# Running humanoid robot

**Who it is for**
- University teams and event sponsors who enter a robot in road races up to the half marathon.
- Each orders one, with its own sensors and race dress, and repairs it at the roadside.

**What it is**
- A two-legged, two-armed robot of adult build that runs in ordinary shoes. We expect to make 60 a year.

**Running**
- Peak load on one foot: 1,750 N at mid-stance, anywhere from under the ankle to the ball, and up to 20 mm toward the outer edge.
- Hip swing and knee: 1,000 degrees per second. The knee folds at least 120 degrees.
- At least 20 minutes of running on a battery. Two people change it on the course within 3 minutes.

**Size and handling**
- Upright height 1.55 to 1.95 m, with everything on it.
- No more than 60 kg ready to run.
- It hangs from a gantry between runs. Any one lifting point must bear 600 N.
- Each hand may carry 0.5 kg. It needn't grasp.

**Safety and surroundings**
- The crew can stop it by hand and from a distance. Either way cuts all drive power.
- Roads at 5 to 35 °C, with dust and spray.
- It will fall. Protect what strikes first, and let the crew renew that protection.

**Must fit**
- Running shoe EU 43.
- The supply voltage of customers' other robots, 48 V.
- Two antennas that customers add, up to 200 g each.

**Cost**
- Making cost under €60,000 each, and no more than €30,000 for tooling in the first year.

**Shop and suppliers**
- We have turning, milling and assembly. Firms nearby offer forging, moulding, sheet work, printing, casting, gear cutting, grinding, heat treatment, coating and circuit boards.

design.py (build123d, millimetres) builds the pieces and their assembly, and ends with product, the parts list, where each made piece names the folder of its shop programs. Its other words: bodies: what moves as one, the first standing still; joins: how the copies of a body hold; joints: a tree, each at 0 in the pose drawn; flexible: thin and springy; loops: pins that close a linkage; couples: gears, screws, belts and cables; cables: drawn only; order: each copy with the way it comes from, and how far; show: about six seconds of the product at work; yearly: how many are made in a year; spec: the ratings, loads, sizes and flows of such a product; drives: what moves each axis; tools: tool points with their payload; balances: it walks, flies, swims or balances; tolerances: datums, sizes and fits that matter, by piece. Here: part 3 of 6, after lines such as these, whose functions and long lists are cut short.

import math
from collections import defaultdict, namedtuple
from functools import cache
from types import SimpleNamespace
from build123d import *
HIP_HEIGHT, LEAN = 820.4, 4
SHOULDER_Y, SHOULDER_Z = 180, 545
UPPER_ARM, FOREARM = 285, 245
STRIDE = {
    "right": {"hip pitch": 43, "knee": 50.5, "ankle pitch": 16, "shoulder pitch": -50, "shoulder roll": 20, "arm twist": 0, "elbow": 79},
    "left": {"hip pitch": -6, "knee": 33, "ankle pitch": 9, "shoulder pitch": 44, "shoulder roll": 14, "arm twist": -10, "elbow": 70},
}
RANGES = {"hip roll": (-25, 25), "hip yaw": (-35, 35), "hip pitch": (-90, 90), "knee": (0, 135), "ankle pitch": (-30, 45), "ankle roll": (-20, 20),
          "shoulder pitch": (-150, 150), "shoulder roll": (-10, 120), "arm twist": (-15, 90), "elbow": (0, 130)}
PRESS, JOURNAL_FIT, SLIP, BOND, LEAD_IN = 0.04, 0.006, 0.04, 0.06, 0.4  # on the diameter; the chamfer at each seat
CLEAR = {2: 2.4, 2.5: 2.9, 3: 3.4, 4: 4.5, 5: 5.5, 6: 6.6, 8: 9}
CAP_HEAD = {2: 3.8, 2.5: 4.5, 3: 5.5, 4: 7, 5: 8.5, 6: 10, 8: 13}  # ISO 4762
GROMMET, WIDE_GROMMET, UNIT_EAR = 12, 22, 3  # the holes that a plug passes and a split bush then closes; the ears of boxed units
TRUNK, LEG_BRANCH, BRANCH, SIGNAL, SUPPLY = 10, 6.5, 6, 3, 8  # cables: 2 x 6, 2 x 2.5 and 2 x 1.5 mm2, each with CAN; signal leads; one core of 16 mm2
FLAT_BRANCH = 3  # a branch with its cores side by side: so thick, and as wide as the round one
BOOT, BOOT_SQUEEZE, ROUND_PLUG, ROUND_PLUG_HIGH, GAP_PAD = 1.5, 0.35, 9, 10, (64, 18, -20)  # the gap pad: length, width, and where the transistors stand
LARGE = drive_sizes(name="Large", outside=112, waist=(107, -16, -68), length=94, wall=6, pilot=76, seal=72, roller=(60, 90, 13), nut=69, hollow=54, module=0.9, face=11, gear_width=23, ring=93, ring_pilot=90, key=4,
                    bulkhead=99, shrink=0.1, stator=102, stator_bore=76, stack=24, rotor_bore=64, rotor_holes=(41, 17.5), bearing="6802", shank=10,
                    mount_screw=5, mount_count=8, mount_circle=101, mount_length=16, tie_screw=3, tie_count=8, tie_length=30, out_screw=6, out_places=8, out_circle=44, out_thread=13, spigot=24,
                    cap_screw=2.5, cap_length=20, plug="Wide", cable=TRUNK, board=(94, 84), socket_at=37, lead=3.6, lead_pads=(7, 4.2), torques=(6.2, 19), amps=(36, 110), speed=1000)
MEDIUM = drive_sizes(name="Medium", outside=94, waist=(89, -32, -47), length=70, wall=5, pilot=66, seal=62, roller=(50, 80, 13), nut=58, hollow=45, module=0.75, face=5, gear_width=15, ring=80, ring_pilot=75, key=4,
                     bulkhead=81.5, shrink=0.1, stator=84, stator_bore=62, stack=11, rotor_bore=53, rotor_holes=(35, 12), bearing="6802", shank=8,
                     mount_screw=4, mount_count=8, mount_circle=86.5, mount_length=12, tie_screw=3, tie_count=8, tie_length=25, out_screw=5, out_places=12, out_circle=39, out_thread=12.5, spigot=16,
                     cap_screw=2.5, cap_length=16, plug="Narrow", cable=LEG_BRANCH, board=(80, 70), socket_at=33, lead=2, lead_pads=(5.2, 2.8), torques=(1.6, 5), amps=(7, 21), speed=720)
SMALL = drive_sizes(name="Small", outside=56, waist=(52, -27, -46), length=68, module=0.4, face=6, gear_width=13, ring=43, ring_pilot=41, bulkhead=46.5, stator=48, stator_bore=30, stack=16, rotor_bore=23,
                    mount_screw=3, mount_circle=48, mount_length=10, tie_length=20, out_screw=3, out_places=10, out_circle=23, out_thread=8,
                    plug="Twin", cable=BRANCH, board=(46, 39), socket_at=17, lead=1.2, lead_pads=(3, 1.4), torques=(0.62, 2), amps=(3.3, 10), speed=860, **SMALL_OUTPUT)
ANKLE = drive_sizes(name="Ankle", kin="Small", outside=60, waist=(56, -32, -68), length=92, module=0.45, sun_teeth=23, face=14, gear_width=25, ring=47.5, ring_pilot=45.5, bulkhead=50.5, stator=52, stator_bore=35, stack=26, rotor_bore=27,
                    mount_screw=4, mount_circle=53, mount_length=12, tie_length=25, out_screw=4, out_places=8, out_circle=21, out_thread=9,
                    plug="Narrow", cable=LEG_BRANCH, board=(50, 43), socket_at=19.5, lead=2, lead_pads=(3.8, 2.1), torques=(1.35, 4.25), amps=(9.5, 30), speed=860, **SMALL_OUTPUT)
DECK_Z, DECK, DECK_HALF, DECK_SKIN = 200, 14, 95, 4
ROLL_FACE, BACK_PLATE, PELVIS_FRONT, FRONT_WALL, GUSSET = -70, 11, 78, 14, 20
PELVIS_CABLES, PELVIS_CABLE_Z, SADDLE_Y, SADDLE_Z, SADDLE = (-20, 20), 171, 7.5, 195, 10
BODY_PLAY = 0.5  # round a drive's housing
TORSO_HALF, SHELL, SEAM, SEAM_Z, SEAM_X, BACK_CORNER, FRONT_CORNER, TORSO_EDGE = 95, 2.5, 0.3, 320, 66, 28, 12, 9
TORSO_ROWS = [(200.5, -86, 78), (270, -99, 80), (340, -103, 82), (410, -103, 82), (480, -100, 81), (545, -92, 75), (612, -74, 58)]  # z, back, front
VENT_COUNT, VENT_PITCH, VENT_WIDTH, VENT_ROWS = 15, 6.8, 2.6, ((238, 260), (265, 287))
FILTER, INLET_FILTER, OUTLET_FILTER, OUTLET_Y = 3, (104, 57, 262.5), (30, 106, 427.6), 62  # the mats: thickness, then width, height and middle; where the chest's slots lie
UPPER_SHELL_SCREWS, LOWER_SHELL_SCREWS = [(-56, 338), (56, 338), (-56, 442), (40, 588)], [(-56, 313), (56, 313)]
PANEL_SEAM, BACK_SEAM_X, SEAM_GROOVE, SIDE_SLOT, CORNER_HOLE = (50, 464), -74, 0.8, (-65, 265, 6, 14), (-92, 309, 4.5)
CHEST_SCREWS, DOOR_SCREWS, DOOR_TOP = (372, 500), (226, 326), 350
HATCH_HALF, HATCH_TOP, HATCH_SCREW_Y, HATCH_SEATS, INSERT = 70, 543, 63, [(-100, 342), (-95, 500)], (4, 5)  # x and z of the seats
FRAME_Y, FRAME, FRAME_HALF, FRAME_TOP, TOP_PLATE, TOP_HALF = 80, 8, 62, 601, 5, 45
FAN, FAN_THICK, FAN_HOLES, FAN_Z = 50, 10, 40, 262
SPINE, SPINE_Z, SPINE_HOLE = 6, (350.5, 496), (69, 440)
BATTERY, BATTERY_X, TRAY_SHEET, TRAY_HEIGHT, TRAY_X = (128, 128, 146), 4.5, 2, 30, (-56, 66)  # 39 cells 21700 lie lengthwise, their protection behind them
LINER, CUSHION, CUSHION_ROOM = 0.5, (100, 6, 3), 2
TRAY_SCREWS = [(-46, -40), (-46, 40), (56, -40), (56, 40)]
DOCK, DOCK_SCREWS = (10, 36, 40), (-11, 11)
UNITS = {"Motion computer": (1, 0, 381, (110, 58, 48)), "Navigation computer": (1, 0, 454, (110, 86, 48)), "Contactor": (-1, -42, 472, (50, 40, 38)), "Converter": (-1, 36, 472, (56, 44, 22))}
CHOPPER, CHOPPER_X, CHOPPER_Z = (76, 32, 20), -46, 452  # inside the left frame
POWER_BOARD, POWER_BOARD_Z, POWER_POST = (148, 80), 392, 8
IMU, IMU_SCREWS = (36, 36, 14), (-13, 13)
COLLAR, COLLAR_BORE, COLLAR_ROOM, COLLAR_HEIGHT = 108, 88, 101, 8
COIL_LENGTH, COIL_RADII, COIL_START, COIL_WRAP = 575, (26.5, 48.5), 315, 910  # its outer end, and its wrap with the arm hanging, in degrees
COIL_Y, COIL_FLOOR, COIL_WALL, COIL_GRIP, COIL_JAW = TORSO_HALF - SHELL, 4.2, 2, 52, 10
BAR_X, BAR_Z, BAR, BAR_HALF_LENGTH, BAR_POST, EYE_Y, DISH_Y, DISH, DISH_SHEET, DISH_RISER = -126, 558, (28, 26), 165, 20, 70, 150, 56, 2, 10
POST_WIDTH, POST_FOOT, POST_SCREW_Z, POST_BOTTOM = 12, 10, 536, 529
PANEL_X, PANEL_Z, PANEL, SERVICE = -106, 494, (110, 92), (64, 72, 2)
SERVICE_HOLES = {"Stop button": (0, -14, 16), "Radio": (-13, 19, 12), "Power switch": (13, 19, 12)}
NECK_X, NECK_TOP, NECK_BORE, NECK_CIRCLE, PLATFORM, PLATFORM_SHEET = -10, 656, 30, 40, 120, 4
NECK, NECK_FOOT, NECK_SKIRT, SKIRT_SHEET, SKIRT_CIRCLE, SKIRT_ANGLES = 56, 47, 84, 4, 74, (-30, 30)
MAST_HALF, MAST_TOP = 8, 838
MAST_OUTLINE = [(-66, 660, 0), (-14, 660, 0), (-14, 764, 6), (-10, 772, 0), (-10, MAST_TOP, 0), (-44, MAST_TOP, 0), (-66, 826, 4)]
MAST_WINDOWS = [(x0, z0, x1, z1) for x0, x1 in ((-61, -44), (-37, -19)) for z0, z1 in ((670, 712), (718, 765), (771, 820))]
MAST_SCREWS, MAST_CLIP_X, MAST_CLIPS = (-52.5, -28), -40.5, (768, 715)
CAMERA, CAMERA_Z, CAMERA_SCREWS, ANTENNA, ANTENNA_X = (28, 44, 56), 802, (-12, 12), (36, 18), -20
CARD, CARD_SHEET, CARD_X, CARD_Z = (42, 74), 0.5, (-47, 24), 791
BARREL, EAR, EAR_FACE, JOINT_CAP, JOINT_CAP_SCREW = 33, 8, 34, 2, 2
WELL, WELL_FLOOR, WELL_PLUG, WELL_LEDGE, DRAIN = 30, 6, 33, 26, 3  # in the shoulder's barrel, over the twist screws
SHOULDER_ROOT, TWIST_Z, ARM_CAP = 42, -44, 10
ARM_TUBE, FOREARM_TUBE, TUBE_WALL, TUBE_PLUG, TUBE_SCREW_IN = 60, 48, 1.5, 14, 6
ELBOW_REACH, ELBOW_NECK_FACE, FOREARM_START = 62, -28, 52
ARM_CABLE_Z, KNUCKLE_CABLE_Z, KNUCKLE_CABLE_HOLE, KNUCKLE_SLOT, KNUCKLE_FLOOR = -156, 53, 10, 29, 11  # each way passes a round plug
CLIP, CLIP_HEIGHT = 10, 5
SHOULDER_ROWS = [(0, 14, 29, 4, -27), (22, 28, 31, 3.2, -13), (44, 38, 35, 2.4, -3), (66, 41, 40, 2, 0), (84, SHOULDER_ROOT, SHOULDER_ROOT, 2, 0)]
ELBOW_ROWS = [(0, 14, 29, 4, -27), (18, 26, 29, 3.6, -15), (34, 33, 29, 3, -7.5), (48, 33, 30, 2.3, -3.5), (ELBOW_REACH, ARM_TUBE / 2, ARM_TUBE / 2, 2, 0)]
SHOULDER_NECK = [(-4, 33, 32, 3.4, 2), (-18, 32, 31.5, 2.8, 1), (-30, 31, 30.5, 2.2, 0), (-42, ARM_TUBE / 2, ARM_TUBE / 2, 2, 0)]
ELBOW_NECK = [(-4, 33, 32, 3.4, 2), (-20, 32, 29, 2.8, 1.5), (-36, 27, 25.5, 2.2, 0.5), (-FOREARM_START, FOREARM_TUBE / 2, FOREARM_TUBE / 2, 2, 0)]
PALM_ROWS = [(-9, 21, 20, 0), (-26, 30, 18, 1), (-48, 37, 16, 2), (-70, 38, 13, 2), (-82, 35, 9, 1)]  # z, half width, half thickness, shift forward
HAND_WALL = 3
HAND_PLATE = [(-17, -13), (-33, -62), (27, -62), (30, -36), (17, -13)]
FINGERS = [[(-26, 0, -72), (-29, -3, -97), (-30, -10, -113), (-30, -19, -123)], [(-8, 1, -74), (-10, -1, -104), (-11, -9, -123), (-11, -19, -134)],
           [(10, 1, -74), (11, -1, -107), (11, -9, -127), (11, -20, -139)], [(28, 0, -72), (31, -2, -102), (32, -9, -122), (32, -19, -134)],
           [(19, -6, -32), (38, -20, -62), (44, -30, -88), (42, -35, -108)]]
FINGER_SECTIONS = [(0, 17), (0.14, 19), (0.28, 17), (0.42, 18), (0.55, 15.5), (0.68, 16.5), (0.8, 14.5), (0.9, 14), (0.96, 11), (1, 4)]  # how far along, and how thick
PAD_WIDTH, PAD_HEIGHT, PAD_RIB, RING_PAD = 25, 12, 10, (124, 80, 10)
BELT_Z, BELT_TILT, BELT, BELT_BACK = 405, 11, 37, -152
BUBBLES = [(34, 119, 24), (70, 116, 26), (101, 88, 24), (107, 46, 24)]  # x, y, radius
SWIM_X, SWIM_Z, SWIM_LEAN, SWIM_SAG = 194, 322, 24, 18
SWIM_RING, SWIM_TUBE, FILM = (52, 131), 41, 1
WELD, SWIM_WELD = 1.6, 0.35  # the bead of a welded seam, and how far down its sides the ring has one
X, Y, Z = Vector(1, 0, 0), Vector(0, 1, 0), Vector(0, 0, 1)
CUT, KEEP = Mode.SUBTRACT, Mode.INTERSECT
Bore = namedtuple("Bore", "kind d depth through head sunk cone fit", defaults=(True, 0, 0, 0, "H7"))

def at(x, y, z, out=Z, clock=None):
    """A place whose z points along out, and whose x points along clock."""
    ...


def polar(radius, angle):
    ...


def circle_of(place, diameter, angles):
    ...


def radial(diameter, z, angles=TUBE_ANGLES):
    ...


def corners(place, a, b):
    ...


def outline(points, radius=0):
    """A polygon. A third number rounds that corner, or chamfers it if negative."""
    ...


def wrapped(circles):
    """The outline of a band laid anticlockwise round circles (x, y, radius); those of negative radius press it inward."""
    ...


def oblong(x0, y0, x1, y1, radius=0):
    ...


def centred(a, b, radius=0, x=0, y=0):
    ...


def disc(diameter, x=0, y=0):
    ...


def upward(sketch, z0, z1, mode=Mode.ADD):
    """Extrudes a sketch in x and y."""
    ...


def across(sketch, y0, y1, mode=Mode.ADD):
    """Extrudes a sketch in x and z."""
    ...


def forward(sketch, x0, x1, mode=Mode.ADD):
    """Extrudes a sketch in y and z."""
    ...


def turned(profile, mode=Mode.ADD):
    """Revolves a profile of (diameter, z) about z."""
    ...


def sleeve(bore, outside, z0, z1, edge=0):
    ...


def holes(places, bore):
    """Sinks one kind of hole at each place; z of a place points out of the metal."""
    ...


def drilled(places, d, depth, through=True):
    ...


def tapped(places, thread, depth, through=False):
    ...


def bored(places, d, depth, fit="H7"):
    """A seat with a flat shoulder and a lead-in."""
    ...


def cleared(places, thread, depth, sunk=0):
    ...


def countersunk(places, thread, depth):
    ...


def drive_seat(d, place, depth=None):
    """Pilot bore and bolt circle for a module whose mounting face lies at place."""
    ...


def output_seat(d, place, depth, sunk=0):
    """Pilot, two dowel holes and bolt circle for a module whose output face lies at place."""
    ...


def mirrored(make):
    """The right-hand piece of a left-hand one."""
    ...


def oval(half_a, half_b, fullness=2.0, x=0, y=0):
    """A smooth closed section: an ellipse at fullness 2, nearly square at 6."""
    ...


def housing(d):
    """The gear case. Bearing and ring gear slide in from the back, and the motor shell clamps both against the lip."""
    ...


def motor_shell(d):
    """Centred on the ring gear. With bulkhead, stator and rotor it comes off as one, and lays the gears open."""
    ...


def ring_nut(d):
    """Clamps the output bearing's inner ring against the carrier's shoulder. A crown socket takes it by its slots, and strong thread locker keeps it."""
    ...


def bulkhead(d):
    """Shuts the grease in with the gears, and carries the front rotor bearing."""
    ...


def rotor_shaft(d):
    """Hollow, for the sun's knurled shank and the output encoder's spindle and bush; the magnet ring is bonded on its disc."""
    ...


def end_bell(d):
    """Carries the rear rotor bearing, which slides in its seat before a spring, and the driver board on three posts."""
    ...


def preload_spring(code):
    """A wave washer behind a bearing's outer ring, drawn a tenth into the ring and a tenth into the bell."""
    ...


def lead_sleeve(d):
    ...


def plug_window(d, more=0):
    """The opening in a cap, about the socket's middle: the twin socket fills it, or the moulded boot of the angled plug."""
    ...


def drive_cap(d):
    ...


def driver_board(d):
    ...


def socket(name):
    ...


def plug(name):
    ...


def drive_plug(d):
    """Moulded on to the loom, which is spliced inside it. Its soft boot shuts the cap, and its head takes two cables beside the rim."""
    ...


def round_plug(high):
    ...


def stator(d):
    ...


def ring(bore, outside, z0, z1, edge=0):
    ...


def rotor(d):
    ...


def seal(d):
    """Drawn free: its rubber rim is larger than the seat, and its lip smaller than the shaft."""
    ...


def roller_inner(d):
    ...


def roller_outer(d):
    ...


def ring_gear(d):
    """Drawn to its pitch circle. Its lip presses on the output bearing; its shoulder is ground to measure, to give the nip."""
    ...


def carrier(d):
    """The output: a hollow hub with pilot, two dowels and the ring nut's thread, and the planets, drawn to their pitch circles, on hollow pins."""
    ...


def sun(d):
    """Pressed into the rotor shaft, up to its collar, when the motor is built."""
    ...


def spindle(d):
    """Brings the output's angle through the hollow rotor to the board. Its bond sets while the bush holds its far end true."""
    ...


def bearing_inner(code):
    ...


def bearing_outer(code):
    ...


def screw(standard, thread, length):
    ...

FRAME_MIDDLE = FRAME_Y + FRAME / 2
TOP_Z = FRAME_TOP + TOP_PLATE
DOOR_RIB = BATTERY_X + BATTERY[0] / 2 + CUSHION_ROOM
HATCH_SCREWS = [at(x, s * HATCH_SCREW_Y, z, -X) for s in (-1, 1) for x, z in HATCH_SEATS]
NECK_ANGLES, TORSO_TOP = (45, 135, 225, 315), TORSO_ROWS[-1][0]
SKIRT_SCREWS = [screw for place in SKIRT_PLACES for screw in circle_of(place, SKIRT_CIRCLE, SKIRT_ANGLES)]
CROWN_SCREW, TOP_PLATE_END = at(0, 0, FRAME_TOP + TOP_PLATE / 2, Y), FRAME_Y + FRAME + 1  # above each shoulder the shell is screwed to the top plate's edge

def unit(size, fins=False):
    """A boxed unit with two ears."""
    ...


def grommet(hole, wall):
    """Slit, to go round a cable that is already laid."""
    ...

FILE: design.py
def make_arm_sleeve():
    return ring(BRANCH, KNUCKLE_CABLE_HOLE + 0.3, -8, 0, LEAD_IN)


def cable_clip(d):
    """The cable lies along its x."""
    with BuildPart() as p:
        upward(centred(CLIP, CLIP, 1), 0, 1)
        forward(oblong(-d / 2 - 1.2, 0.5, d / 2 + 1.2, CLIP_HEIGHT + d / 2 + 0.5, 0.4), -2, 2)
        forward(disc(d + 0.1, 0, CLIP_HEIGHT) + centred(0.7 * d, 2 * d, 0, 0, CLIP_HEIGHT + d), -2, 2, CUT)
    return p.part


def make_threaded_insert():
    return ring(3, INSERT[0], -INSERT[1], 0)


def make_board_spacer():
    return ring(3.2, 6, 0, POWER_POST)

def make_inertial_unit():
    with BuildPart() as p:
        upward(centred(*IMU[:2], 3), 0, IMU[2])
        cleared([Pos(x, 0, IMU[2]) for x in IMU_SCREWS], 3, IMU[2])
    return p.part


def make_fan():
    with BuildPart() as p:
        upward(centred(FAN, FAN, 4), 0, FAN_THICK)
        upward(disc(FAN - 3), 0, FAN_THICK, CUT)
        upward(disc(22), 0, FAN_THICK)
        upward(Sketch([Rot(0, 0, a) * oblong(10, -1.5, FAN / 2 - 1, 1.5) for a in range(0, 360, 60)]), 0, FAN_THICK - 2)
        cleared(corners(Pos(0, 0, FAN_THICK), FAN_HOLES, FAN_HOLES), 3, FAN_THICK)
    return p.part


def make_battery_tray():
    """A channel that the pack slides along."""
    inner, t = BATTERY[1] / 2 + 0.5, TRAY_SHEET
    with BuildPart() as p:
        forward(outline([(-inner - t, TRAY_HEIGHT), (-inner - t, 0, 2 * t), (inner + t, 0, 2 * t), (inner + t, TRAY_HEIGHT), (inner, TRAY_HEIGHT), (inner, t, t), (-inner, t, t), (-inner, TRAY_HEIGHT)]), *TRAY_X)
        countersunk([Pos(x, y, t) for x, y in TRAY_SCREWS], 3, t)
    return p.part


def make_tray_liner():
    """Lies between the pack and the tray's screws."""
    with BuildPart() as p:
        upward(oblong(TRAY_X[0], 2 - BATTERY[1] / 2, TRAY_X[1], BATTERY[1] / 2 - 2, 3), 0, LINER)
    return p.part


def make_battery_cushion():
    """One under the spine and two in the door, each squeezed by a third."""
    with BuildPart() as p:
        upward(centred(*CUSHION[:2], 1), 0, CUSHION[2])
    return p.part


def make_battery():
    long, wide, high = BATTERY
    with BuildPart() as p:
        forward(oblong(-wide / 2, 0, wide / 2, high, 5), -long / 2, long / 2)
        forward(centred(70, 20, 6, 0, high / 2), long / 2 - 12, long / 2, CUT)  # finger grip
    return p.part


def make_battery_dock():
    """The blind-mate socket that the pack is pushed home against."""
    with BuildPart() as p:
        upward(centred(*DOCK[:2], 2), 0, DOCK[2])
        cleared([Pos(0, y, DOCK[2]) for y in DOCK_SCREWS], 4, DOCK[2], DOCK[2] - 5)
    return p.part


@cache
def torso_form(inset):
    """The torso's outer shape, or what lies so far inside it."""
    rows = [(z - inset * (z == TORSO_ROWS[-1][0]) + inset * (z == TORSO_ROWS[0][0]), back + inset, front - inset) for z, back, front in TORSO_ROWS]
    half, rear, fore = TORSO_HALF - inset, BACK_CORNER - inset, FRONT_CORNER - inset
    with BuildPart() as p:
        loft([Plane.XY.offset(z) * outline([(back, -half, rear), (front, -half, fore), (front, half, fore), (back, half, rear)]) for z, back, front in rows])
        ends = p.faces().sort_by(Axis.Z)
        fillet(ends[0].edges() + ends[-1].edges(), TORSO_EDGE - inset)
    return p.part


@cache
def torso_skin():
    outer, inner = torso_form(0), torso_form(SHELL)
    with BuildPart() as p:
        add(outer)
        add(inner, mode=CUT)
        upward(oblong(-74, -FRAME_Y - FRAME - 0.5, 69, FRAME_Y + FRAME + 0.5, 5), DECK_Z, DECK_Z + 8, CUT)
    return p.part


def shell_bosses(points):
    across(Sketch([disc(10, x, z) for x, z in points]), FRAME_Y + FRAME, TORSO_HALF - 1)
    holes([at(x, TORSO_HALF + 1, z, Y) for x, z in points], Bore("drill", CLEAR[3], 8, head=6.4, sunk=3))


def shell_seams(*lines):
    """Sinks seam lines into a side shell, as deep as its inner form allows."""
    grooves = [Solid.extrude(Plane.XZ.offset(-FRAME_Y) * line, Y * 20) for line in (centred(SEAM_GROOVE, 2 * HATCH_TOP, 0, BACK_SEAM_X), *lines)]
    add([solid for groove in grooves for solid in (groove - torso_form(1)).solids()], mode=CUT)


def make_left_upper_shell():
    skin, inside = torso_skin(), torso_form(1)
    with BuildPart() as p:
        add(skin)
        across(oblong(-120, SEAM_Z + SEAM, SEAM_X - SEAM, 620), SEAM, 100, KEEP)
        shell_bosses(UPPER_SHELL_SCREWS)
        add(Solid.extrude(CROWN_SCREW * Pos(0, 0, TOP_PLATE_END) * disc(9), Y * 10) & inside)
        cleared([CROWN_SCREW * Pos(0, 0, TORSO_HALF)], 2.5, TORSO_HALF - TOP_PLATE_END, 3)
        across(disc(COLLAR_ROOM + 4.3, 0, SHOULDER_Z), FRAME_Y, 100, CUT)
        upward(disc(NECK_FOOT + 1, NECK_X), FRAME_TOP, 620, CUT)
        half, top = PANEL_SEAM
        shell_seams((oblong(-half, 0, half, top, 3) - oblong(SEAM_GROOVE - half, SEAM_GROOVE, half - SEAM_GROOVE, top - SEAM_GROOVE, 3 - SEAM_GROOVE)).face())
        screws = [screw for screw in SKIRT_SCREWS if screw.position.Y > 0]
        upward(Sketch([disc(8, screw.position.X, screw.position.Y) for screw in screws]), TOP_Z + 0.3, TORSO_TOP - 1)
        drilled(screws, 2.3, TORSO_TOP - TOP_Z)
        forward(oblong(FRAME_MIDDLE - POST_WIDTH / 2 - 0.5, POST_BOTTOM - 0.5, 110, BAR_Z + BAR_POST / 2 + 0.5, 0.5), -120, -FRAME_HALF + 0.5, CUT)
        forward(oblong(-10, 0, HATCH_HALF + SEAM, HATCH_TOP + SEAM, 6), -120, -80, CUT)
        for x, z in HATCH_SEATS:
            add(Solid.extrude(Plane.YZ.offset(x + 8) * oblong(HATCH_HALF + SEAM, z - 7, HATCH_HALF + 8, z + 7), -X * 20) & inside)
            forward(oblong(HATCH_SCREW_Y - 5, z - 6, HATCH_HALF + 3, z + 6, 2), x, x + 8)
        drilled(HATCH_SCREWS[2:], INSERT[0], 8)
    return p.part


def make_right_upper_shell():
    return mirrored(make_left_upper_shell)


def make_back_hatch():
    """Opens on the power board, its fuses and plugs, with the arms left on."""
    skin, inside = torso_skin(), torso_form(1)
    with BuildPart() as p:
        add(skin)
        forward(outline([(SEAM - HATCH_HALF, SEAM_Z + SEAM, 0), (HATCH_HALF - SEAM, SEAM_Z + SEAM, 0), (HATCH_HALF - SEAM, HATCH_TOP - SEAM), (SEAM - HATCH_HALF, HATCH_TOP - SEAM)], 6), -120, -80, KEEP)
        forward(centred(PANEL[0] - 9.6, PANEL[1] - 9.6, 4, 0, PANEL_Z), -120, -80, CUT)
        add([Solid.extrude(seat * disc(10), -X * 10) & inside for seat in HATCH_SCREWS])
        holes([seat * Pos(0, 0, 6) for seat in HATCH_SCREWS], Bore("drill", CLEAR[3], 6, head=6.4, sunk=4))
    return p.part


def make_left_lower_shell():
    skin, _ = torso_skin(), torso_form(1)
    slots = [(k - (VENT_COUNT - 1) / 2) * VENT_PITCH for k in range(VENT_COUNT)]
    with BuildPart() as p:
        add(skin)
        across(oblong(-120, DECK_Z, SEAM_X - SEAM, SEAM_Z - SEAM), SEAM, 100, KEEP)
        shell_bosses(LOWER_SHELL_SCREWS)
        across(Sketch([oblong(x - VENT_WIDTH / 2, low, x + VENT_WIDTH / 2, high, 1) for x in slots for low, high in VENT_ROWS]), FRAME_Y, 100, CUT)
        shell_seams(centred(*SIDE_SLOT[2:], 2.9, *SIDE_SLOT[:2]), disc(CORNER_HOLE[2], *CORNER_HOLE[:2]))  # blind, to keep spray out
        forward(centred(84, 52, 8, 0, DECK_Z), -120, -70, CUT)  # the leg cables leave here
    return p.part


def make_right_lower_shell():
    return mirrored(make_left_lower_shell)


def front_panel(low, high, screws):
    """A length of the torso's front, on four bosses that stand on the side frames' edges."""
    add(torso_skin())
    across(oblong(SEAM_X + SEAM, low, 100, high), -100, 100, KEEP)
    points = [(s * FRAME_MIDDLE, z) for z in screws for s in (-1, 1)]
    add([Solid.extrude(Plane.YZ.offset(FRAME_HALF) * disc(11, *point), X * 30) & torso_form(1) for point in points])
    holes([at(FRAME_HALF + 25, *point, X) for point in points], Bore("drill", CLEAR[3], 25, head=6.4, sunk=20))


def make_chest_panel():
    torso_skin(), torso_form(1)
    with BuildPart() as p:
        front_panel(DOOR_TOP + SEAM, 620, CHEST_SCREWS)
        forward(Sketch([centred(22, VENT_WIDTH, 1, s * OUTLET_Y, 380 + k * VENT_PITCH) for k in range(VENT_COUNT) for s in (-1, 1)]), SEAM_X, 100, CUT)  # air outlets
    return p.part


def make_battery_door():
    torso_skin(), torso_form(1)
    with BuildPart() as p:
        front_panel(DECK_Z, DOOR_TOP - SEAM, DOOR_SCREWS)
        add([Solid.extrude(Plane.YZ.offset(DOOR_RIB) * centred(2 * FRAME_Y + 1, 7, 0, 0, z), X * 20) & torso_form(1) for z in DOOR_SCREWS])  # ribs hold the pack in its dock
    return p.part


def make_inlet_filter():
    """Stuck inside a lower shell, over its slots."""
    with BuildPart() as p:
        upward(centred(*INLET_FILTER[:2], 3), 0, FILTER)
    return p.part


def make_outlet_filter():
    """Follows the inside of the chest panel, over one row of its slots. Drawn in the robot's middle."""
    inside, (wide, high, z) = torso_form(SHELL), OUTLET_FILTER
    with BuildPart() as p:
        add(Solid.extrude(Plane.YZ.offset(SEAM_X) * centred(wide, high, 3, 0, z), X * 30) & inside)
        add(Pos(-FILTER, 0, 0) * inside, mode=CUT)
    return p.part


def make_cable_hood():
    """Covers the gap that the leg cables leave by. Its floor slides in from behind, with notches for the four trunks and a slit hole for the inertial unit's cable."""
    form, low, high = torso_form(0), DECK_Z + 1, DECK_Z + 3
    with BuildPart() as p:
        forward(oblong(-50, low, 50, 236, 4), -98, -85)
        add(form, mode=CUT)
        forward(oblong(-40, high, 40, 223, 4), -95.5, -70, CUT)
        upward(oblong(-90, -41.5, -70.5, 41.5), low, high)
        upward(Sketch([centred(26.5, 12, 5.9, -73.25, s * SADDLE_Y) for s in (-1, 1)] + [centred(24, 16, 6, -72.3, s * 37.5) for s in (-1, 1)] + [disc(6, -87, -19)]), low, high, CUT)
    return p.part


def make_shoulder_collar():
    """The arm's cable lies coiled under it."""
    with BuildPart() as p:
        turned([(COLLAR_ROOM, -SHELL), (COLLAR_ROOM + 4, -SHELL, -LEAD_IN), (COLLAR_ROOM + 4, 0), (COLLAR, 0), (COLLAR - 3, COLLAR_HEIGHT, 3), (COLLAR_BORE, COLLAR_HEIGHT),
                (COLLAR_BORE, 1), (COLLAR_ROOM, 1)])
    return p.part


def make_coil_tray():
    """Floor and wall of the coil's room; the drive's screw heads clock it. The cable comes in below, between two jaws that pinch it."""
    frame, top, outside = FRAME - MEDIUM.wall, COIL_Y - FRAME_Y - MEDIUM.wall, COLLAR_ROOM + 2 * COIL_WALL
    slot = FLAT_BRANCH - 0.3
    with BuildPart() as p:
        turned([(MEDIUM.flange + 2, 0), (MEDIUM.outside + 1.5, 0, -LEAD_IN), (MEDIUM.outside + 1.5, frame), (outside, frame), (outside, top), (COLLAR_ROOM, top), (COLLAR_ROOM, COIL_FLOOR), (MEDIUM.flange + 2, COIL_FLOOR)])
        upward(outline([(0, 0), polar(outside, 540 - COIL_START), polar(outside, COIL_START)]) - disc(MEDIUM.mount_circle + 3), 0, top, CUT)
        upward(oblong(-COIL_JAW / 2, -COIL_GRIP, COIL_JAW / 2, -MEDIUM.mount_circle / 2), 0, COIL_FLOOR)
        upward(centred(COIL_JAW, slot + 2 * COIL_WALL, 0.8, 0, -COIL_GRIP), 0, top - 0.2)
        upward(centred(2 * COIL_JAW, slot, 0, 0, -COIL_GRIP), top - BRANCH - 0.3, top, CUT)
        heads = lambda outward: Sketch([wrapped([(*polar(MEDIUM.mount_circle / 2 + r, a), CAP_HEAD[MEDIUM.mount_screw] / 2 + 0.25) for r in (0, outward)]) for a in MEDIUM.mount_angles])
        upward(heads(0.2), 0, top, CUT)
        upward(heads(5), 0, frame, CUT)
    return p.part


def make_back_bezel():
    """Frames the service panel in the back hatch."""
    form = torso_form(0)
    with BuildPart() as p:
        forward(centred(*PANEL, 8, 0, PANEL_Z), PANEL_X, -85)
        add(form, mode=CUT)
        forward(centred(PANEL[0] - 10, PANEL[1] - 10, 4, 0, PANEL_Z), PANEL_X, -88)
        forward(centred(PANEL[0] - 16, PANEL[1] - 16, 3, 0, PANEL_Z), PANEL_X + 4, -80, CUT)
        forward(centred(SERVICE[0] - 10, SERVICE[1] - 10, 3, 0, PANEL_Z), PANEL_X, -80, CUT)
        forward(centred(SERVICE[0] + 0.4, SERVICE[1] + 0.4, 3, 0, PANEL_Z), PANEL_X, PANEL_X + SERVICE[2], CUT)
    return p.part


def make_service_panel():
    with BuildPart() as p:
        upward(centred(*SERVICE[:2], 3), 0, SERVICE[2])
        upward(Sketch([disc(d + 0.2, x, y) for x, y, d in SERVICE_HOLES.values()]), 0, SERVICE[2], CUT)
    return p.part


def make_stop_button():
    with BuildPart() as p:
        turned([(0, 14), (24, 14, 4), (24, 8), (12, 8), (12, 3), (20, 3), (20, 0), (16, 0), (16, -24), (0, -24)])
    return p.part


def make_radio():
    """A stop receiver in a threaded barrel, with its stub aerial."""
    with BuildPart() as p:
        turned([(0, 16), (7, 16, 2), (7, 3), (15, 3), (15, 0), (12, 0), (12, -30), (0, -30)])
    return p.part


def make_power_switch():
    with BuildPart() as p:
        turned([(0, 3), (9, 3, 0.5), (9, 1.5), (14, 1.5, -0.5), (14, 0), (12, 0), (12, -22), (0, -22)])
    return p.part


def panel_nut(thread):
    with BuildPart() as p:
        upward(outline([polar(thread / 2 + 3, a) for a in range(0, 360, 60)]), 0, 3)
        upward(disc(thread), 0, 3, CUT)
    return p.part


def make_bar_post():
    """An angle: the second screw, in its foot, takes the moment when the robot hangs by its eyes."""
    seat, end, top, under = -FRAME_HALF, BAR_X + BAR[0] / 2, BAR_Z + BAR_POST / 2, BAR_Z - BAR_POST / 2
    with BuildPart() as p:
        across(outline([(seat, POST_BOTTOM), (seat, top), (end, top), (end, under), (seat - POST_FOOT, under, 6), (seat - POST_FOOT, POST_BOTTOM, 2)]), -POST_WIDTH / 2, POST_WIDTH / 2)
        cleared([at(seat, 0, BAR_Z, X)], 5, seat - end)
        cleared([at(seat, 0, POST_SCREW_Z, X)], 5, POST_FOOT)
    return p.part


def make_rear_bar():
    """Carries the two lifting eyes and the antenna plates."""
    deep, high = BAR
    with BuildPart() as p:
        upward(centred(deep, 2 * BAR_HALF_LENGTH, 5), -high / 2, high / 2)
        upward(Sketch([oblong(-11.5, y0, 11.5, y1, 7) for y0, y1 in ((-143, -93), (-62, 62), (93, 143))]), -high / 2, high / 2 - 3, CUT)
        cleared([at(-deep / 2, s * FRAME_MIDDLE, 0, -X) for s in (-1, 1)], 5, deep, 18)
        tapped([Pos(0, s * EYE_Y, high / 2) for s in (-1, 1)], 6, 15)
        tapped([Pos(0, s * DISH_Y, high / 2) for s in (-1, 1)], 4, 10)
    return p.part


def make_eye_bolt():
    with BuildPart() as p:
        turned([(0, 5), (12, 5), (17, 0), (6, 0), (6, -12), (0, -12)])
        with Locations(at(0, 0, 13, Y, -Z)):
            Torus(10, 2.5)
    return p.part


def make_antenna_riser():
    with BuildPart() as p:
        sleeve(0, BAR_POST, 0, DISH_RISER, LEAD_IN)
        cleared([Pos(0, 0, DISH_RISER)], 4, DISH_RISER)
    return p.part


def make_antenna_plate():
    with BuildPart() as p:
        upward(disc(DISH), 0, DISH_SHEET)
        cleared([Pos(0, 0, DISH_SHEET)], 4, DISH_SHEET)
    return p.part


# ---------------------------------------------------------------- mast
PLATFORM_TOP = NECK_TOP + PLATFORM_SHEET


def make_neck():
    waist = TORSO_TOP + SKIRT_SHEET + 2
    with BuildPart() as p:
        turned([(NECK_BORE, TOP_Z), (NECK_FOOT, TOP_Z, -LEAD_IN), (NECK_FOOT, waist, 2), (NECK, waist + 9, 20), (NECK, NECK_TOP, -LEAD_IN), (NECK_BORE, NECK_TOP)])
        tapped(circle_of(at(0, 0, TOP_Z, -Z), NECK_CIRCLE, NECK_ANGLES) + circle_of(Pos(0, 0, NECK_TOP), NECK_CIRCLE, NECK_ANGLES), 4, 10)
    return p.part


def make_neck_skirt():
    """Half a ring; one before the neck and one behind it tie the two shells together."""
    with BuildPart() as p:
        upward(disc(NECK_SKIRT) - disc(NECK_FOOT + 1), 0, SKIRT_SHEET)
        upward(oblong(SEAM, -NECK_SKIRT, NECK_SKIRT, NECK_SKIRT), 0, SKIRT_SHEET, KEEP)
        drilled(circle_of(Pos(0, 0, SKIRT_SHEET), SKIRT_CIRCLE, SKIRT_ANGLES), 3.2, SKIRT_SHEET)
    return p.part


def make_platform():
    with BuildPart() as p:
        upward(disc(PLATFORM), 0, PLATFORM_SHEET)
        upward(disc(GROMMET, 6), 0, PLATFORM_SHEET, CUT)  # the mast's cables
        countersunk(circle_of(Pos(0, 0, PLATFORM_SHEET), NECK_CIRCLE, NECK_ANGLES), 4, PLATFORM_SHEET)
        countersunk([at(x - NECK_X, 0, 0, -Z) for x in MAST_SCREWS], 4, PLATFORM_SHEET)
    return p.part


def make_mast():
    with BuildPart() as p:
        across(outline(MAST_OUTLINE), -MAST_HALF, MAST_HALF)
        across(Sketch([oblong(*window, 3.5) for window in MAST_WINDOWS]), -MAST_HALF, MAST_HALF, CUT)
        tapped([at(x, 0, PLATFORM_TOP, -Z) for x in MAST_SCREWS], 4, 10, through=True)
        tapped([at(NECK_X, 0, CAMERA_Z + dz, X) for dz in CAMERA_SCREWS], 3, 9, through=True)
        tapped([Pos(ANTENNA_X, 0, MAST_TOP)], 6, 10)
    return p.part


def make_camera():
    deep, wide, high = CAMERA
    with BuildPart() as p:
        upward(centred(wide, high, 4), 0, deep)
        upward(Sketch([disc(10, x) for x in (-13, 0, 13)]), deep - 1, deep, CUT)  # lenses
        cleared([Pos(0, y, deep) for y in CAMERA_SCREWS], 3, deep, deep - 5)
    return p.part


def make_satellite_antenna():
    wide, high = ANTENNA
    with BuildPart() as p:
        turned([(0, high), (wide, high, 4), (wide, 0, 1), (6, 0), (6, -8), (0, -8)])
        forward(disc(11, 0, high / 2), -wide / 2 - 14, -wide / 2 + 2)
    return p.part


def make_race_card():
    with BuildPart() as p:
        upward(centred(*CARD, 2), 0, CARD_SHEET)
    return p.part


# ---------------------------------------------------------------- arms
# Barrels and knuckles are drawn with the joint's axis along x and the ear behind; the elbow's are turned a quarter round.
BARREL_FACE = SMALL.nose - EAR_FACE
BARREL_END = BARREL_FACE + SMALL.length + 0.5
JOINT_CAP_CIRCLE, JOINT_CAP_ANGLES = BARREL + SMALL.outside / 2 + BODY_PLAY, (60, 180, 300)
SHOULDER_REACH = SHOULDER_Y - FRAME_Y - MEDIUM.nose
TWIST_FACE = TWIST_Z - SMALL.nose
ARM_TOP = TWIST_FACE + ARM_CAP


def barrel(neck_rows):
    """The drum round a small drive, flowing into a neck below it."""
    forward(disc(2 * BARREL), 1 - EAR_FACE, BARREL_END)
    loft([Plane.XY.offset(z) * oval(a, b, n, shift) for z, a, b, n, shift in neck_rows])


def barrel_bore(plug_side):
    tapped(circle_of(at(BARREL_END, 0, 0, X, plug_side), JOINT_CAP_CIRCLE, JOINT_CAP_ANGLES), JOINT_CAP_SCREW, 5)
    forward(disc(SMALL.outside + 2 * BODY_PLAY), BARREL_FACE, BARREL_END, CUT)
    revolve(outline([(-EAR_FACE, 0), (-EAR_FACE, SMALL.outside / 2), (BARREL_FACE - SMALL.wall, SMALL.outside / 2, 0.8), (BARREL_FACE - SMALL.wall, 0)]), Axis.X, mode=CUT)
    bored([at(BARREL_FACE, 0, 0, X)], SMALL.pilot, SMALL.wall)
    cleared(circle_of(at(BARREL_FACE - SMALL.wall, 0, 0, -X), SMALL.mount_circle, SMALL.mount_angles), SMALL.mount_screw, SMALL.wall)


def knuckle(rows, swing):
    """A root above the joint that flows into one ear; swing is the room that the other link sweeps."""
    loft([Plane.XY.offset(z) * oval(a, b, n, shift) for z, a, b, n, shift in rows])
    revolve(outline([(-EAR_FACE, 0), (-EAR_FACE, BARREL), (-EAR_FACE - EAR, BARREL, 4), (-EAR_FACE - EAR, 0)]), Axis.X)
    forward(swing, -EAR_FACE, 60, CUT)
    output_seat(SMALL, at(-EAR_FACE, 0, 0, -X), EAR, sunk=2)


def tube_plug(tube, z, way, play, edge):
    wide = tube - 2 * TUBE_WALL - play
    turned([(0, z), (wide, z), (wide, z + way * TUBE_PLUG, -edge), (0, z + way * TUBE_PLUG)])


def printed_plug(z, way):
    """A spigot for the forearm's tube, with pilot holes for four screws."""
    tube_plug(FOREARM_TUBE, z, way, 0.5, 1)
    drilled(radial(FOREARM_TUBE, z + way * TUBE_SCREW_IN), 2.3, 13)


def make_shoulder_knuckle():
    """Its z points at the torso."""
    root, floor, pads = SHOULDER_ROWS[-1][0], SHOULDER_REACH - KNUCKLE_FLOOR, BARREL + PAD_HEIGHT + 1
    with BuildPart() as p:
        knuckle(SHOULDER_ROWS, wrapped([(-70, 13, BARREL), (0, -40, BARREL), (70, 13, BARREL), (0, BARREL + 101.5, -100)]))
        across(outline([(-30, 30), (-18, pads, 10), (60, pads), (60, 30)]), -60, 60, CUT)  # the barrel's pads pass under it
        upward(disc(MEDIUM.flange), root, SHOULDER_REACH)
        turned([(0, 20), (2 * BARREL - 2, 20), (2 * BARREL - 2, floor, 0.5), (0, floor)], CUT)
        upward(wrapped([(-KNUCKLE_SLOT, y, ROUND_PLUG / 2 + 0.3) for y in (-14, 14)]), floor - 10, root, CUT)  # the cable comes through at a slant
        drilled([at(SHOULDER_ROOT, 0, KNUCKLE_CABLE_Z, X)], KNUCKLE_CABLE_HOLE, 12)
        output_seat(MEDIUM, at(0, 0, SHOULDER_REACH, -Z), KNUCKLE_FLOOR)
    return p.part


def make_shoulder_barrel():
    with BuildPart() as p:
        barrel(SHOULDER_NECK)
        upward(disc(36), TWIST_Z, SHOULDER_NECK[-1][0])
        barrel_bore(-Z)
        for wide, z in ((WELL, TWIST_Z + WELL_FLOOR), (WELL_PLUG, WELL_LEDGE)):  # the twist screws go in from above
            holes([Pos(0, 0, BARREL + 1)], Bore("counterbore", wide, BARREL + 1 - z))
        drilled([at(-BARREL, 0, TWIST_Z + WELL_FLOOR + DRAIN / 2 - 0.2, -X)], DRAIN, BARREL - WELL / 2 + 0.5)
        output_seat(SMALL, Pos(0, 0, TWIST_Z), WELL_FLOOR)
    return p.part


def make_barrel_plug():
    """Shuts the well flush with the barrel. It is set on its ledge in silicone sealant, and pushed out from inside once the roll drive is drawn."""
    with BuildPart() as p:
        upward(disc(WELL_PLUG - 0.3), WELL_LEDGE, BARREL + 1)
        forward(disc(2 * BARREL) - disc(SMALL.outside + 3 * BODY_PLAY), -BARREL, BARREL, KEEP)
    return p.part


def make_joint_cap():
    with BuildPart() as p:
        turned([(0, 0), (2 * BARREL + 1, 0), (2 * BARREL + 1, JOINT_CAP, 0.6), (0, JOINT_CAP)])
        upward(Pos(SMALL.socket_at, 0) * plug_window(SMALL), 0, JOINT_CAP, CUT)  # the plugs pass here
        cleared(circle_of(Pos(0, 0, JOINT_CAP), JOINT_CAP_CIRCLE, JOINT_CAP_ANGLES), JOINT_CAP_SCREW, JOINT_CAP)
    return p.part


def make_arm_cap():
    """Holds the twist drive in the top of the arm tube."""
    wide = ARM_TUBE - 2 * TUBE_WALL - 0.2
    with BuildPart() as p:
        sleeve(0, wide, 0, ARM_CAP, LEAD_IN)
        drive_seat(SMALL, Pos(), ARM_CAP)
        tapped(radial(wide, ARM_CAP - TUBE_SCREW_IN), 3, (wide - SMALL.pilot) / 2 + 0.2, through=True)
    return p.part


def arm_tube(outside, length, cable_holes=()):
    with BuildPart() as p:
        sleeve(outside - 2 * TUBE_WALL, outside, -length, 0)
        cleared(radial(outside, -TUBE_SCREW_IN) + radial(outside, TUBE_SCREW_IN - length), 3, TUBE_WALL + 0.5)
        for z in cable_holes:
            drilled(radial(outside, z, [0]), GROMMET, TUBE_WALL + 1)
    return p.part


def make_upper_arm_tube():
    return arm_tube(ARM_TUBE, UPPER_ARM - ELBOW_REACH + ARM_TOP, [ARM_CABLE_Z - ARM_TOP])


def make_forearm_tube():
    return arm_tube(FOREARM_TUBE, FOREARM - FOREARM_START)


def make_elbow_knuckle():
    """The cuts that the forearm folds into stop short of the ear, and leave it a thick neck."""
    top = ELBOW_REACH + TUBE_PLUG
    with BuildPart() as p:
        knuckle(ELBOW_ROWS, oblong(-60, -60, 60, BARREL + 1.5))
        for s in (-1, 1):
            forward(wrapped([(0, 0, BARREL + 1), (s * 62, 50, 26)]), ELBOW_NECK_FACE, 60, CUT)
        tube_plug(ARM_TUBE, ELBOW_REACH, 1, 0.3, 0)
        holes([Pos(0, 0, top)], Bore("counterbore", 30, top - BARREL - 5))
        tapped(radial(ARM_TUBE - 2 * TUBE_WALL, ELBOW_REACH + TUBE_SCREW_IN), 3, 9)
        drilled([at(ARM_TUBE / 2 + 1, 0, KNUCKLE_CABLE_Z, X)], KNUCKLE_CABLE_HOLE, 18)
    return p.part


def make_elbow_barrel():
    end = -FOREARM_START - TUBE_PLUG
    with BuildPart() as p:
        barrel(ELBOW_NECK)
        tube_plug(FOREARM_TUBE, -FOREARM_START, -1, 0.3, 0)
        barrel_bore(Z)
        holes([at(0, 0, end, -Z)], Bore("counterbore", 34, -end - 20))
        tapped(radial(FOREARM_TUBE - 2 * TUBE_WALL, -FOREARM_START - TUBE_SCREW_IN), 3, 6, through=True)
    return p.part


def make_left_hand():
    """A passive hand, its palm toward the body and its fingers a little bent."""
    palm = lambda lift: [Plane.XY.offset(z) * oval(a, b, 2.2 if z > -20 else 3, shift, lift) for z, a, b, shift in PALM_ROWS]
    with BuildPart() as plate:  # on the back of the hand
        loft(palm(1.5))
        across(outline(HAND_PLATE, 5), 3, 30, KEEP)
    with BuildPart() as p:
        loft(palm(0))
        add(plate.part)
        turned([(0, 0), (FOREARM_TUBE + 3, 0, 2), (FOREARM_TUBE + 3, -11, 2), (0, -11)])  # cuff
        for finger in FINGERS:
            line = Edge.make_spline([Vector(*point) for point in finger])
            loft([Plane(line @ t, x_dir=Y.cross(line % t), z_dir=line % t) * disc(thick) for t, thick in FINGER_SECTIONS])
        printed_plug(0, 1)
        loft([Plane.XY.offset(z) * oval(a - HAND_WALL, b - HAND_WALL, 2.2 if z > -20 else 3, shift) for z, a, b, shift in PALM_ROWS[:-1]], mode=CUT)
        upward(disc(30), PALM_ROWS[0][0] - 1, TUBE_PLUG, CUT)
    return p.part


def make_right_hand():
    return mirrored(make_left_hand)


# ---------------------------------------------------------------- crash pads and decoration
def ribbed(ribs, height=PAD_HEIGHT):
    """The crest of a pad, as (along, height, radius)."""
    crest = [(PAD_RIB * (ribs / 2 - k) - step, height - drop, r) for k in range(ribs) for step, drop, r in ((0, 3, 0.6), (2.5, 0, 3), (PAD_RIB - 2.5, 0, 3))]
    return crest + [(-PAD_RIB * ribs / 2, height - 3, 0.6)]


def flat_pad(ribs, height=PAD_HEIGHT):
    with BuildPart() as p:
        upward(outline([(-PAD_RIB * ribs / 2, 0), (PAD_RIB * ribs / 2, 0), *ribbed(ribs, height)]), 0, PAD_WIDTH)
    return p.part


def make_small_pad():
    return flat_pad(2)


def make_short_pad():
    return flat_pad(4)


def make_long_pad():
    return flat_pad(8)


def make_thick_pad():
    return flat_pad(5, 2 * PAD_HEIGHT)


def make_curved_pad():
    """Lies round a barrel."""
    crest = [(*polar(BARREL + h, math.degrees(u / (BARREL + PAD_HEIGHT))), r) for u, h, r in ribbed(8)]
    with BuildPart() as p:
        upward(outline([(0, 0), *crest]), 0, PAD_WIDTH)
        upward(disc(2 * BARREL), 0, PAD_WIDTH, CUT)
    return p.part


RING_PAD_RIM = [(*polar(RING_PAD[0] / 2 + (2 if k % 2 else -4), k * 10), 9 if k % 2 else 2) for k in range(36)]
RING_PAD_HOLE = [(*polar(RING_PAD[1] / 2 + (3 if k % 2 else -3), k * 20), 2 if k % 2 else 14) for k in range(18)]


def make_ring_pad():
    with BuildPart() as p:
        upward(outline(RING_PAD_RIM), 0, RING_PAD[2])
        upward(outline(RING_PAD_HOLE), 0, RING_PAD[2], CUT)
    return p.part


BELT_PLACE = Pos(0, 0, BELT_Z) * Rot(0, -BELT_TILT, 0)


def make_balloon_belt():
    """A long balloon round the back, twisted into bubbles toward the chest."""
    side, bend = TORSO_HALF + BELT + 0.3, 80
    path = FilletPolyline((-18, -side), (BELT_BACK, -side), (BELT_BACK, side), (-18, side), radius=bend).wire()
    with BuildPart() as p:
        for inset, mode in ((0, Mode.ADD), (FILM, CUT)):
            sweep(Plane.YZ.offset(-18) * disc(2 * (BELT - inset), -side), path, mode=mode)
            for s in (-1, 1):
                with Locations(at(-18, s * side, 0, X)):
                    Sphere(BELT - inset, arc_size1=0, align=(Align.CENTER, Align.CENTER, Align.MIN), mode=mode)
                for (x0, y0, _), (x, y, radius) in zip([(-18, side, BELT)] + BUBBLES, BUBBLES):
                    with Locations(at(x, s * y, 0, (x - x0, s * (y - y0), 0), Z)):
                        Sphere(radius - inset, mode=mode)
            for s in (-1, 1) * (not inset):
                across(centred(40, 20, 0, -42), *sorted((s * TORSO_HALF, s * (TORSO_HALF + 6))))  # flattened where it is taped to the shell
        sweep(Plane.YZ.offset(-18) * disc(WELD, -side - BELT), path)
    return p.part

def make_swim_ring():
    """Four arcs that lean forward and back in turn, as the ring sags from its top."""
    (wide, high), sag = SWIM_RING, math.radians(SWIM_SAG)
    rise = math.tan(math.atan(1 / math.cos(sag)) / 2)
    place = Pos(SWIM_X, 0, SWIM_Z) * Rot(0, -SWIM_LEAN, 0)
    knots = [Vector(0, i * wide, j * high) for i, j in ((-1, 1), (1, 1), (1, -1), (-1, -1), (-1, 1))]
    crowns = [(a + b) / 2 + ((a + b).normalized() * math.cos(sag) - X * (-1) ** k * math.sin(sag)) * rise * (b - a).length / 2 for k, (a, b) in enumerate(zip(knots, knots[1:]))]
    arcs = [place * Edge.make_three_point_arc(*points) for points in zip(knots, crowns, knots[1:])]
    form, top = torso_form(0), arcs[0] @ 0.5
    with BuildPart() as p:
        forward(disc(20, 0, top.Z), SEAM_X, top.X - SWIM_TUBE + 8)  # flattened where it is taped to the chest
        add(form, mode=CUT)
        for inset, mode in ((0, Mode.ADD), (FILM, CUT)):
            sweep(Plane(arcs[0] @ 0, x_dir=(arcs[0] % 0).cross(X), z_dir=arcs[0] % 0) * disc(2 * (SWIM_TUBE - inset)), Wire(arcs), mode=mode)
        with Locations(*[Plane(arc @ t, z_dir=arc % t) for arc, t in ((arcs[1], SWIM_WELD), (arcs[3], 1 - SWIM_WELD))]):
            Torus(SWIM_TUBE + 0.2, WELD / 2)
    return p.part


# ---------------------------------------------------------------- pieces that come in several sizes
def make_large_housing():
    return housing(LARGE)


def make_large_bulkhead():
    return bulkhead(LARGE)


def make_large_rotor_shaft():
    return rotor_shaft(LARGE)


def make_large_end_bell():
    return end_bell(LARGE)


def make_large_spindle():
    return spindle(LARGE)


def make_large_driver_board():
    return driver_board(LARGE)


def make_large_cap():
    return drive_cap(LARGE)


def make_medium_housing():
    return housing(MEDIUM)


def make_medium_bulkhead():
    return bulkhead(MEDIUM)


def make_medium_rotor_shaft():
    return rotor_shaft(MEDIUM)


def make_medium_end_bell():
    return end_bell(MEDIUM)


def make_medium_spindle():
    return spindle(MEDIUM)


def make_medium_driver_board():
    return driver_board(MEDIUM)


def make_medium_cap():
    return drive_cap(MEDIUM)


def make_small_housing():
    return housing(SMALL)


def make_small_bulkhead():
    return bulkhead(SMALL)


def make_small_rotor_shaft():
    return rotor_shaft(SMALL)


def make_small_end_bell():
    return end_bell(SMALL)


def make_small_spindle():
    return spindle(SMALL)


def make_small_driver_board():
    return driver_board(SMALL)


def make_small_cap():
    return drive_cap(SMALL)


def make_large_motor_shell():
    return motor_shell(LARGE)


def make_medium_motor_shell():
    return motor_shell(MEDIUM)


def make_small_motor_shell():
    return motor_shell(SMALL)


def make_ankle_motor_shell():
    return motor_shell(ANKLE)


def make_large_ring_nut():
    return ring_nut(LARGE)


def make_medium_ring_nut():
    return ring_nut(MEDIUM)


def make_small_ring_nut():
    return ring_nut(SMALL)


def make_ankle_housing():
    return housing(ANKLE)


def make_ankle_bulkhead():
    return bulkhead(ANKLE)


def make_ankle_rotor_shaft():
    return rotor_shaft(ANKLE)


def make_ankle_end_bell():
    return end_bell(ANKLE)


def make_ankle_spindle():
    return spindle(ANKLE)


def make_ankle_driver_board():
    return driver_board(ANKLE)


def make_ankle_cap():
    return drive_cap(ANKLE)


def make_ankle_ring_gear():
    return ring_gear(ANKLE)


def make_ankle_carrier():
    return carrier(ANKLE)


def make_ankle_sun():
    return sun(ANKLE)


def make_ankle_stator():
    return stator(ANKLE)


def make_ankle_rotor():
    return rotor(ANKLE)


def make_large_drive_plug():
    return drive_plug(LARGE)


def make_medium_drive_plug():
    return drive_plug(MEDIUM)


def make_ankle_drive_plug():
    return drive_plug(ANKLE)


def make_round_plug():
    return round_plug(ROUND_PLUG_HIGH)


def make_end_plug():
    return round_plug(ROUND_PLUG_HIGH / 2)


def make_data_socket():
    return socket("Data")


def make_data_plug():
    return plug("Data")


def make_brake_chopper():
    return unit(CHOPPER)


def make_cable_clip():
    return cable_clip(SIGNAL)


def make_wide_cable_clip():
    return cable_clip(LEG_BRANCH)


def make_wide_socket():
    return socket("Wide")


def make_wide_plug():
    return plug("Wide")


def make_narrow_socket():
    return socket("Narrow")


def make_narrow_plug():
    return plug("Narrow")


def make_large_ring_gear():
    return ring_gear(LARGE)


def make_large_carrier():
    return carrier(LARGE)


def make_large_output_bearing_outer():
    return roller_outer(LARGE)


def make_large_output_bearing_inner():
    return roller_inner(LARGE)


def make_large_seal():
    return seal(LARGE)


def make_large_stator():
    return stator(LARGE)


def make_large_sun():
    return sun(LARGE)


def make_large_rotor():
    return rotor(LARGE)


def make_large_lead_sleeve():
    return lead_sleeve(LARGE)


def make_medium_ring_gear():
    return ring_gear(MEDIUM)


def make_medium_carrier():
    return carrier(MEDIUM)


def make_medium_output_bearing_outer():
    return roller_outer(MEDIUM)


def make_medium_output_bearing_inner():
    return roller_inner(MEDIUM)


def make_medium_seal():
    return seal(MEDIUM)


def make_medium_stator():
    return stator(MEDIUM)


def make_medium_sun():
    return sun(MEDIUM)


def make_medium_rotor():
    return rotor(MEDIUM)


def make_medium_lead_sleeve():
    return lead_sleeve(MEDIUM)


def make_small_ring_gear():
    return ring_gear(SMALL)


def make_small_carrier():
    return carrier(SMALL)


def make_small_output_bearing_outer():
    return roller_outer(SMALL)


def make_small_output_bearing_inner():
    return roller_inner(SMALL)


def make_small_seal():
    return seal(SMALL)


def make_small_stator():
    return stator(SMALL)


def make_small_sun():
    return sun(SMALL)


def make_small_rotor():
    return rotor(SMALL)


def make_small_lead_sleeve():
    return lead_sleeve(SMALL)


def make_grommet():
    return grommet(GROMMET, SPINE)


def make_motion_computer():
    return unit(UNITS["Motion computer"][3], fins=True)


def make_navigation_computer():
    return unit(UNITS["Navigation computer"][3], fins=True)


def make_contactor():
    return unit(UNITS["Contactor"][3])


def make_converter():
    return unit(UNITS["Converter"][3])


def make_main_socket():
    return socket("Main")


def make_main_plug():
    return plug("Main")


def make_bearing_6802_outer():
    return bearing_outer("6802")


def make_bearing_6802_inner():
    return bearing_inner("6802")


def make_preload_spring_6802():
    return preload_spring("6802")


def make_dowel_5x16():
    return ring(0, 5, 0, 16, 0.5)


def make_long_grommet():
    return grommet(WIDE_GROMMET, BACK_PLATE)


def make_bearing_6904_outer():
    return bearing_outer("6904")


def make_bearing_6904_inner():
    return bearing_inner("6904")


def make_panel_nut_m16():
    return panel_nut(16)


def make_panel_nut_m12():
    return panel_nut(12)


def make_bearing_688_outer():
    return bearing_outer("688")


def make_bearing_688_inner():
    return bearing_inner("688")


def make_preload_spring_688():
    return preload_spring("688")


def make_dowel_4x10():
    return ring(0, 4, 0, 10, 0.4)


def make_button_screw_m3x12():
    return screw("ISO7380", 3, 12)


def make_button_screw_m3x8():
    return screw("ISO7380", 3, 8)


def make_button_screw_m4x12():
    return screw("ISO7380", 4, 12)


def make_button_screw_m4x20():
    return screw("ISO7380", 4, 20)


def make_button_screw_m5x8():
    return screw("ISO7380", 5, 8)


def make_button_screw_m8x25():
    return screw("ISO7380", 8, 25)


def make_cap_screw_m2_5x20():
    return screw("ISO4762", 2.5, 20)


def make_cap_screw_m2x16():
    return screw("ISO4762", 2, 16)


def make_cap_screw_m2x6():
    return screw("ISO4762", 2, 6)


def make_cap_screw_m3x10():
    return screw("ISO4762", 3, 10)


def make_cap_screw_m3x12():
    return screw("ISO4762", 3, 12)


def make_cap_screw_m3x14():
    return screw("ISO4762", 3, 14)


def make_cap_screw_m3x16():
    return screw("ISO4762", 3, 16)


def make_cap_screw_m3x20():
    return screw("ISO4762", 3, 20)


def make_cap_screw_m4x12():
    return screw("ISO4762", 4, 12)


def make_cap_screw_m5x16():
    return screw("ISO4762", 5, 16)


def make_cap_screw_m5x20():
    return screw("ISO4762", 5, 20)


def make_cap_screw_m5x70():
    return screw("ISO4762", 5, 70)


def make_cap_screw_m6x16():
    return screw("ISO4762", 6, 16)


def make_cap_screw_m6x18():
    return screw("ISO4762", 6, 18)


def make_cap_screw_m6x20():
    return screw("ISO4762", 6, 20)


def make_countersunk_screw_m3x16():
    return screw("ISO10642", 3, 16)


def make_countersunk_screw_m3x8():
    return screw("ISO10642", 3, 8)


def make_countersunk_screw_m4x12():
    return screw("ISO10642", 4, 12)


def make_countersunk_screw_m5x10():
    return screw("ISO10642", 5, 10)


def make_countersunk_screw_m5x16():
    return screw("ISO10642", 5, 16)


def make_countersunk_screw_m5x50():
    return screw("ISO10642", 5, 50)


def make_countersunk_screw_m6x16():
    return screw("ISO10642", 6, 16)


def make_countersunk_screw_m6x35():
    return screw("ISO10642", 6, 35)


def make_cap_screw_m3x25():
    return screw("ISO4762", 3, 25)


def make_cap_screw_m2_5x16():
    return screw("ISO4762", 2.5, 16)


def make_cap_screw_m3x30():
    return screw("ISO4762", 3, 30)


def make_cap_screw_m2_5x8():
    return screw("ISO4762", 2.5, 8)


def make_cap_screw_m2_5x12():
    return screw("ISO4762", 2.5, 12)


def make_countersunk_screw_m6x20():
    return screw("ISO10642", 6, 20)


def make_cap_screw_m2_5x25():
    return screw("ISO4762", 2.5, 25)


def make_tapping_screw():
    return screw("TAPPING", 2.9, 9.5)


# ---------------------------------------------------------------- putting it together
TORSO = Pos(0, 0, HIP_HEIGHT) * Rot(0, LEAN, 0)
PLACES, BODIES, PLUGS = defaultdict(list), defaultdict(list), {}
JOINS, JOINTS, LOOPS, COUPLES, DRIVES, MODULES, ORDER = [], [], [], [], [], [], []


def spot(place, *local):
    return [round(v, 3) for v in (place * Pos(*local)).position]


def way(place, local=Z):
    return [round(v, 6) for v in (place * Pos(*Vector(local))).position - place.position]


def put(steps, piece, body, places, come=Z, travel=30, **joins):
    """Sets copies in their places, as one step for each way they come from (in their own frames); joins says what holds them to which copy."""
    places, names, last = places if isinstance(places, list) else [places], [], None
    for place in places:
        PLACES[piece].append(place)
        names.append(name := f"{piece}-{len(PLACES[piece])}")
        BODIES[body].append(name)
        JOINS.extend([name, other, kind] for kind, other in joins.items())
        if come is None or way(place, come) == last:  # together with the one before
            steps[-1]["put"].append(name)
        else:
            steps.append({"put": [name], **({"from": (last := way(place, come)), "travel": travel} if any("put" in step for step in steps) else {})})
    return names[0]


def bolt(steps, standard, thread, length, body, places, sunk=0):
    """Screws in the drives and limbs go in with medium thread locker"""
    put(steps, f"{SCREW_NAMES[standard]} M{thread}x{length}", body, places, travel=length + sunk + 8)


def bring(steps, name, inner, *moves):
    """Builds a group aside, and brings it in; moves lead from its place outward."""
    first = not any("put" in step for step in steps)
    steps.extend([{"group": name, "steps": inner}, {"put": ["@" + name], **({} if first else {"path": list(moves)})}])


def bearing(steps, code, place, outer_body, inner_body, come=Z, **seated):
    """Sets both rings, and returns the inner one; seated says how the outer one is held."""
    put(steps, f"Bearing {code} outer", outer_body, place, come, 20, **seated)
    return put(steps, f"Bearing {code} inner", inner_body, place, None)


def hinge(side, name, on, moves, place, axis):
    joint = {"name": f"{side} {name}", "type": "hinge", "on": on, "moves": moves, "at": spot(place), "axis": way(place, axis)}
    if name in RANGES:
        joint["range"] = [end - STRIDE[side].get(name, 0) for end in RANGES[name]]
    JOINTS.append(joint)
    return joint
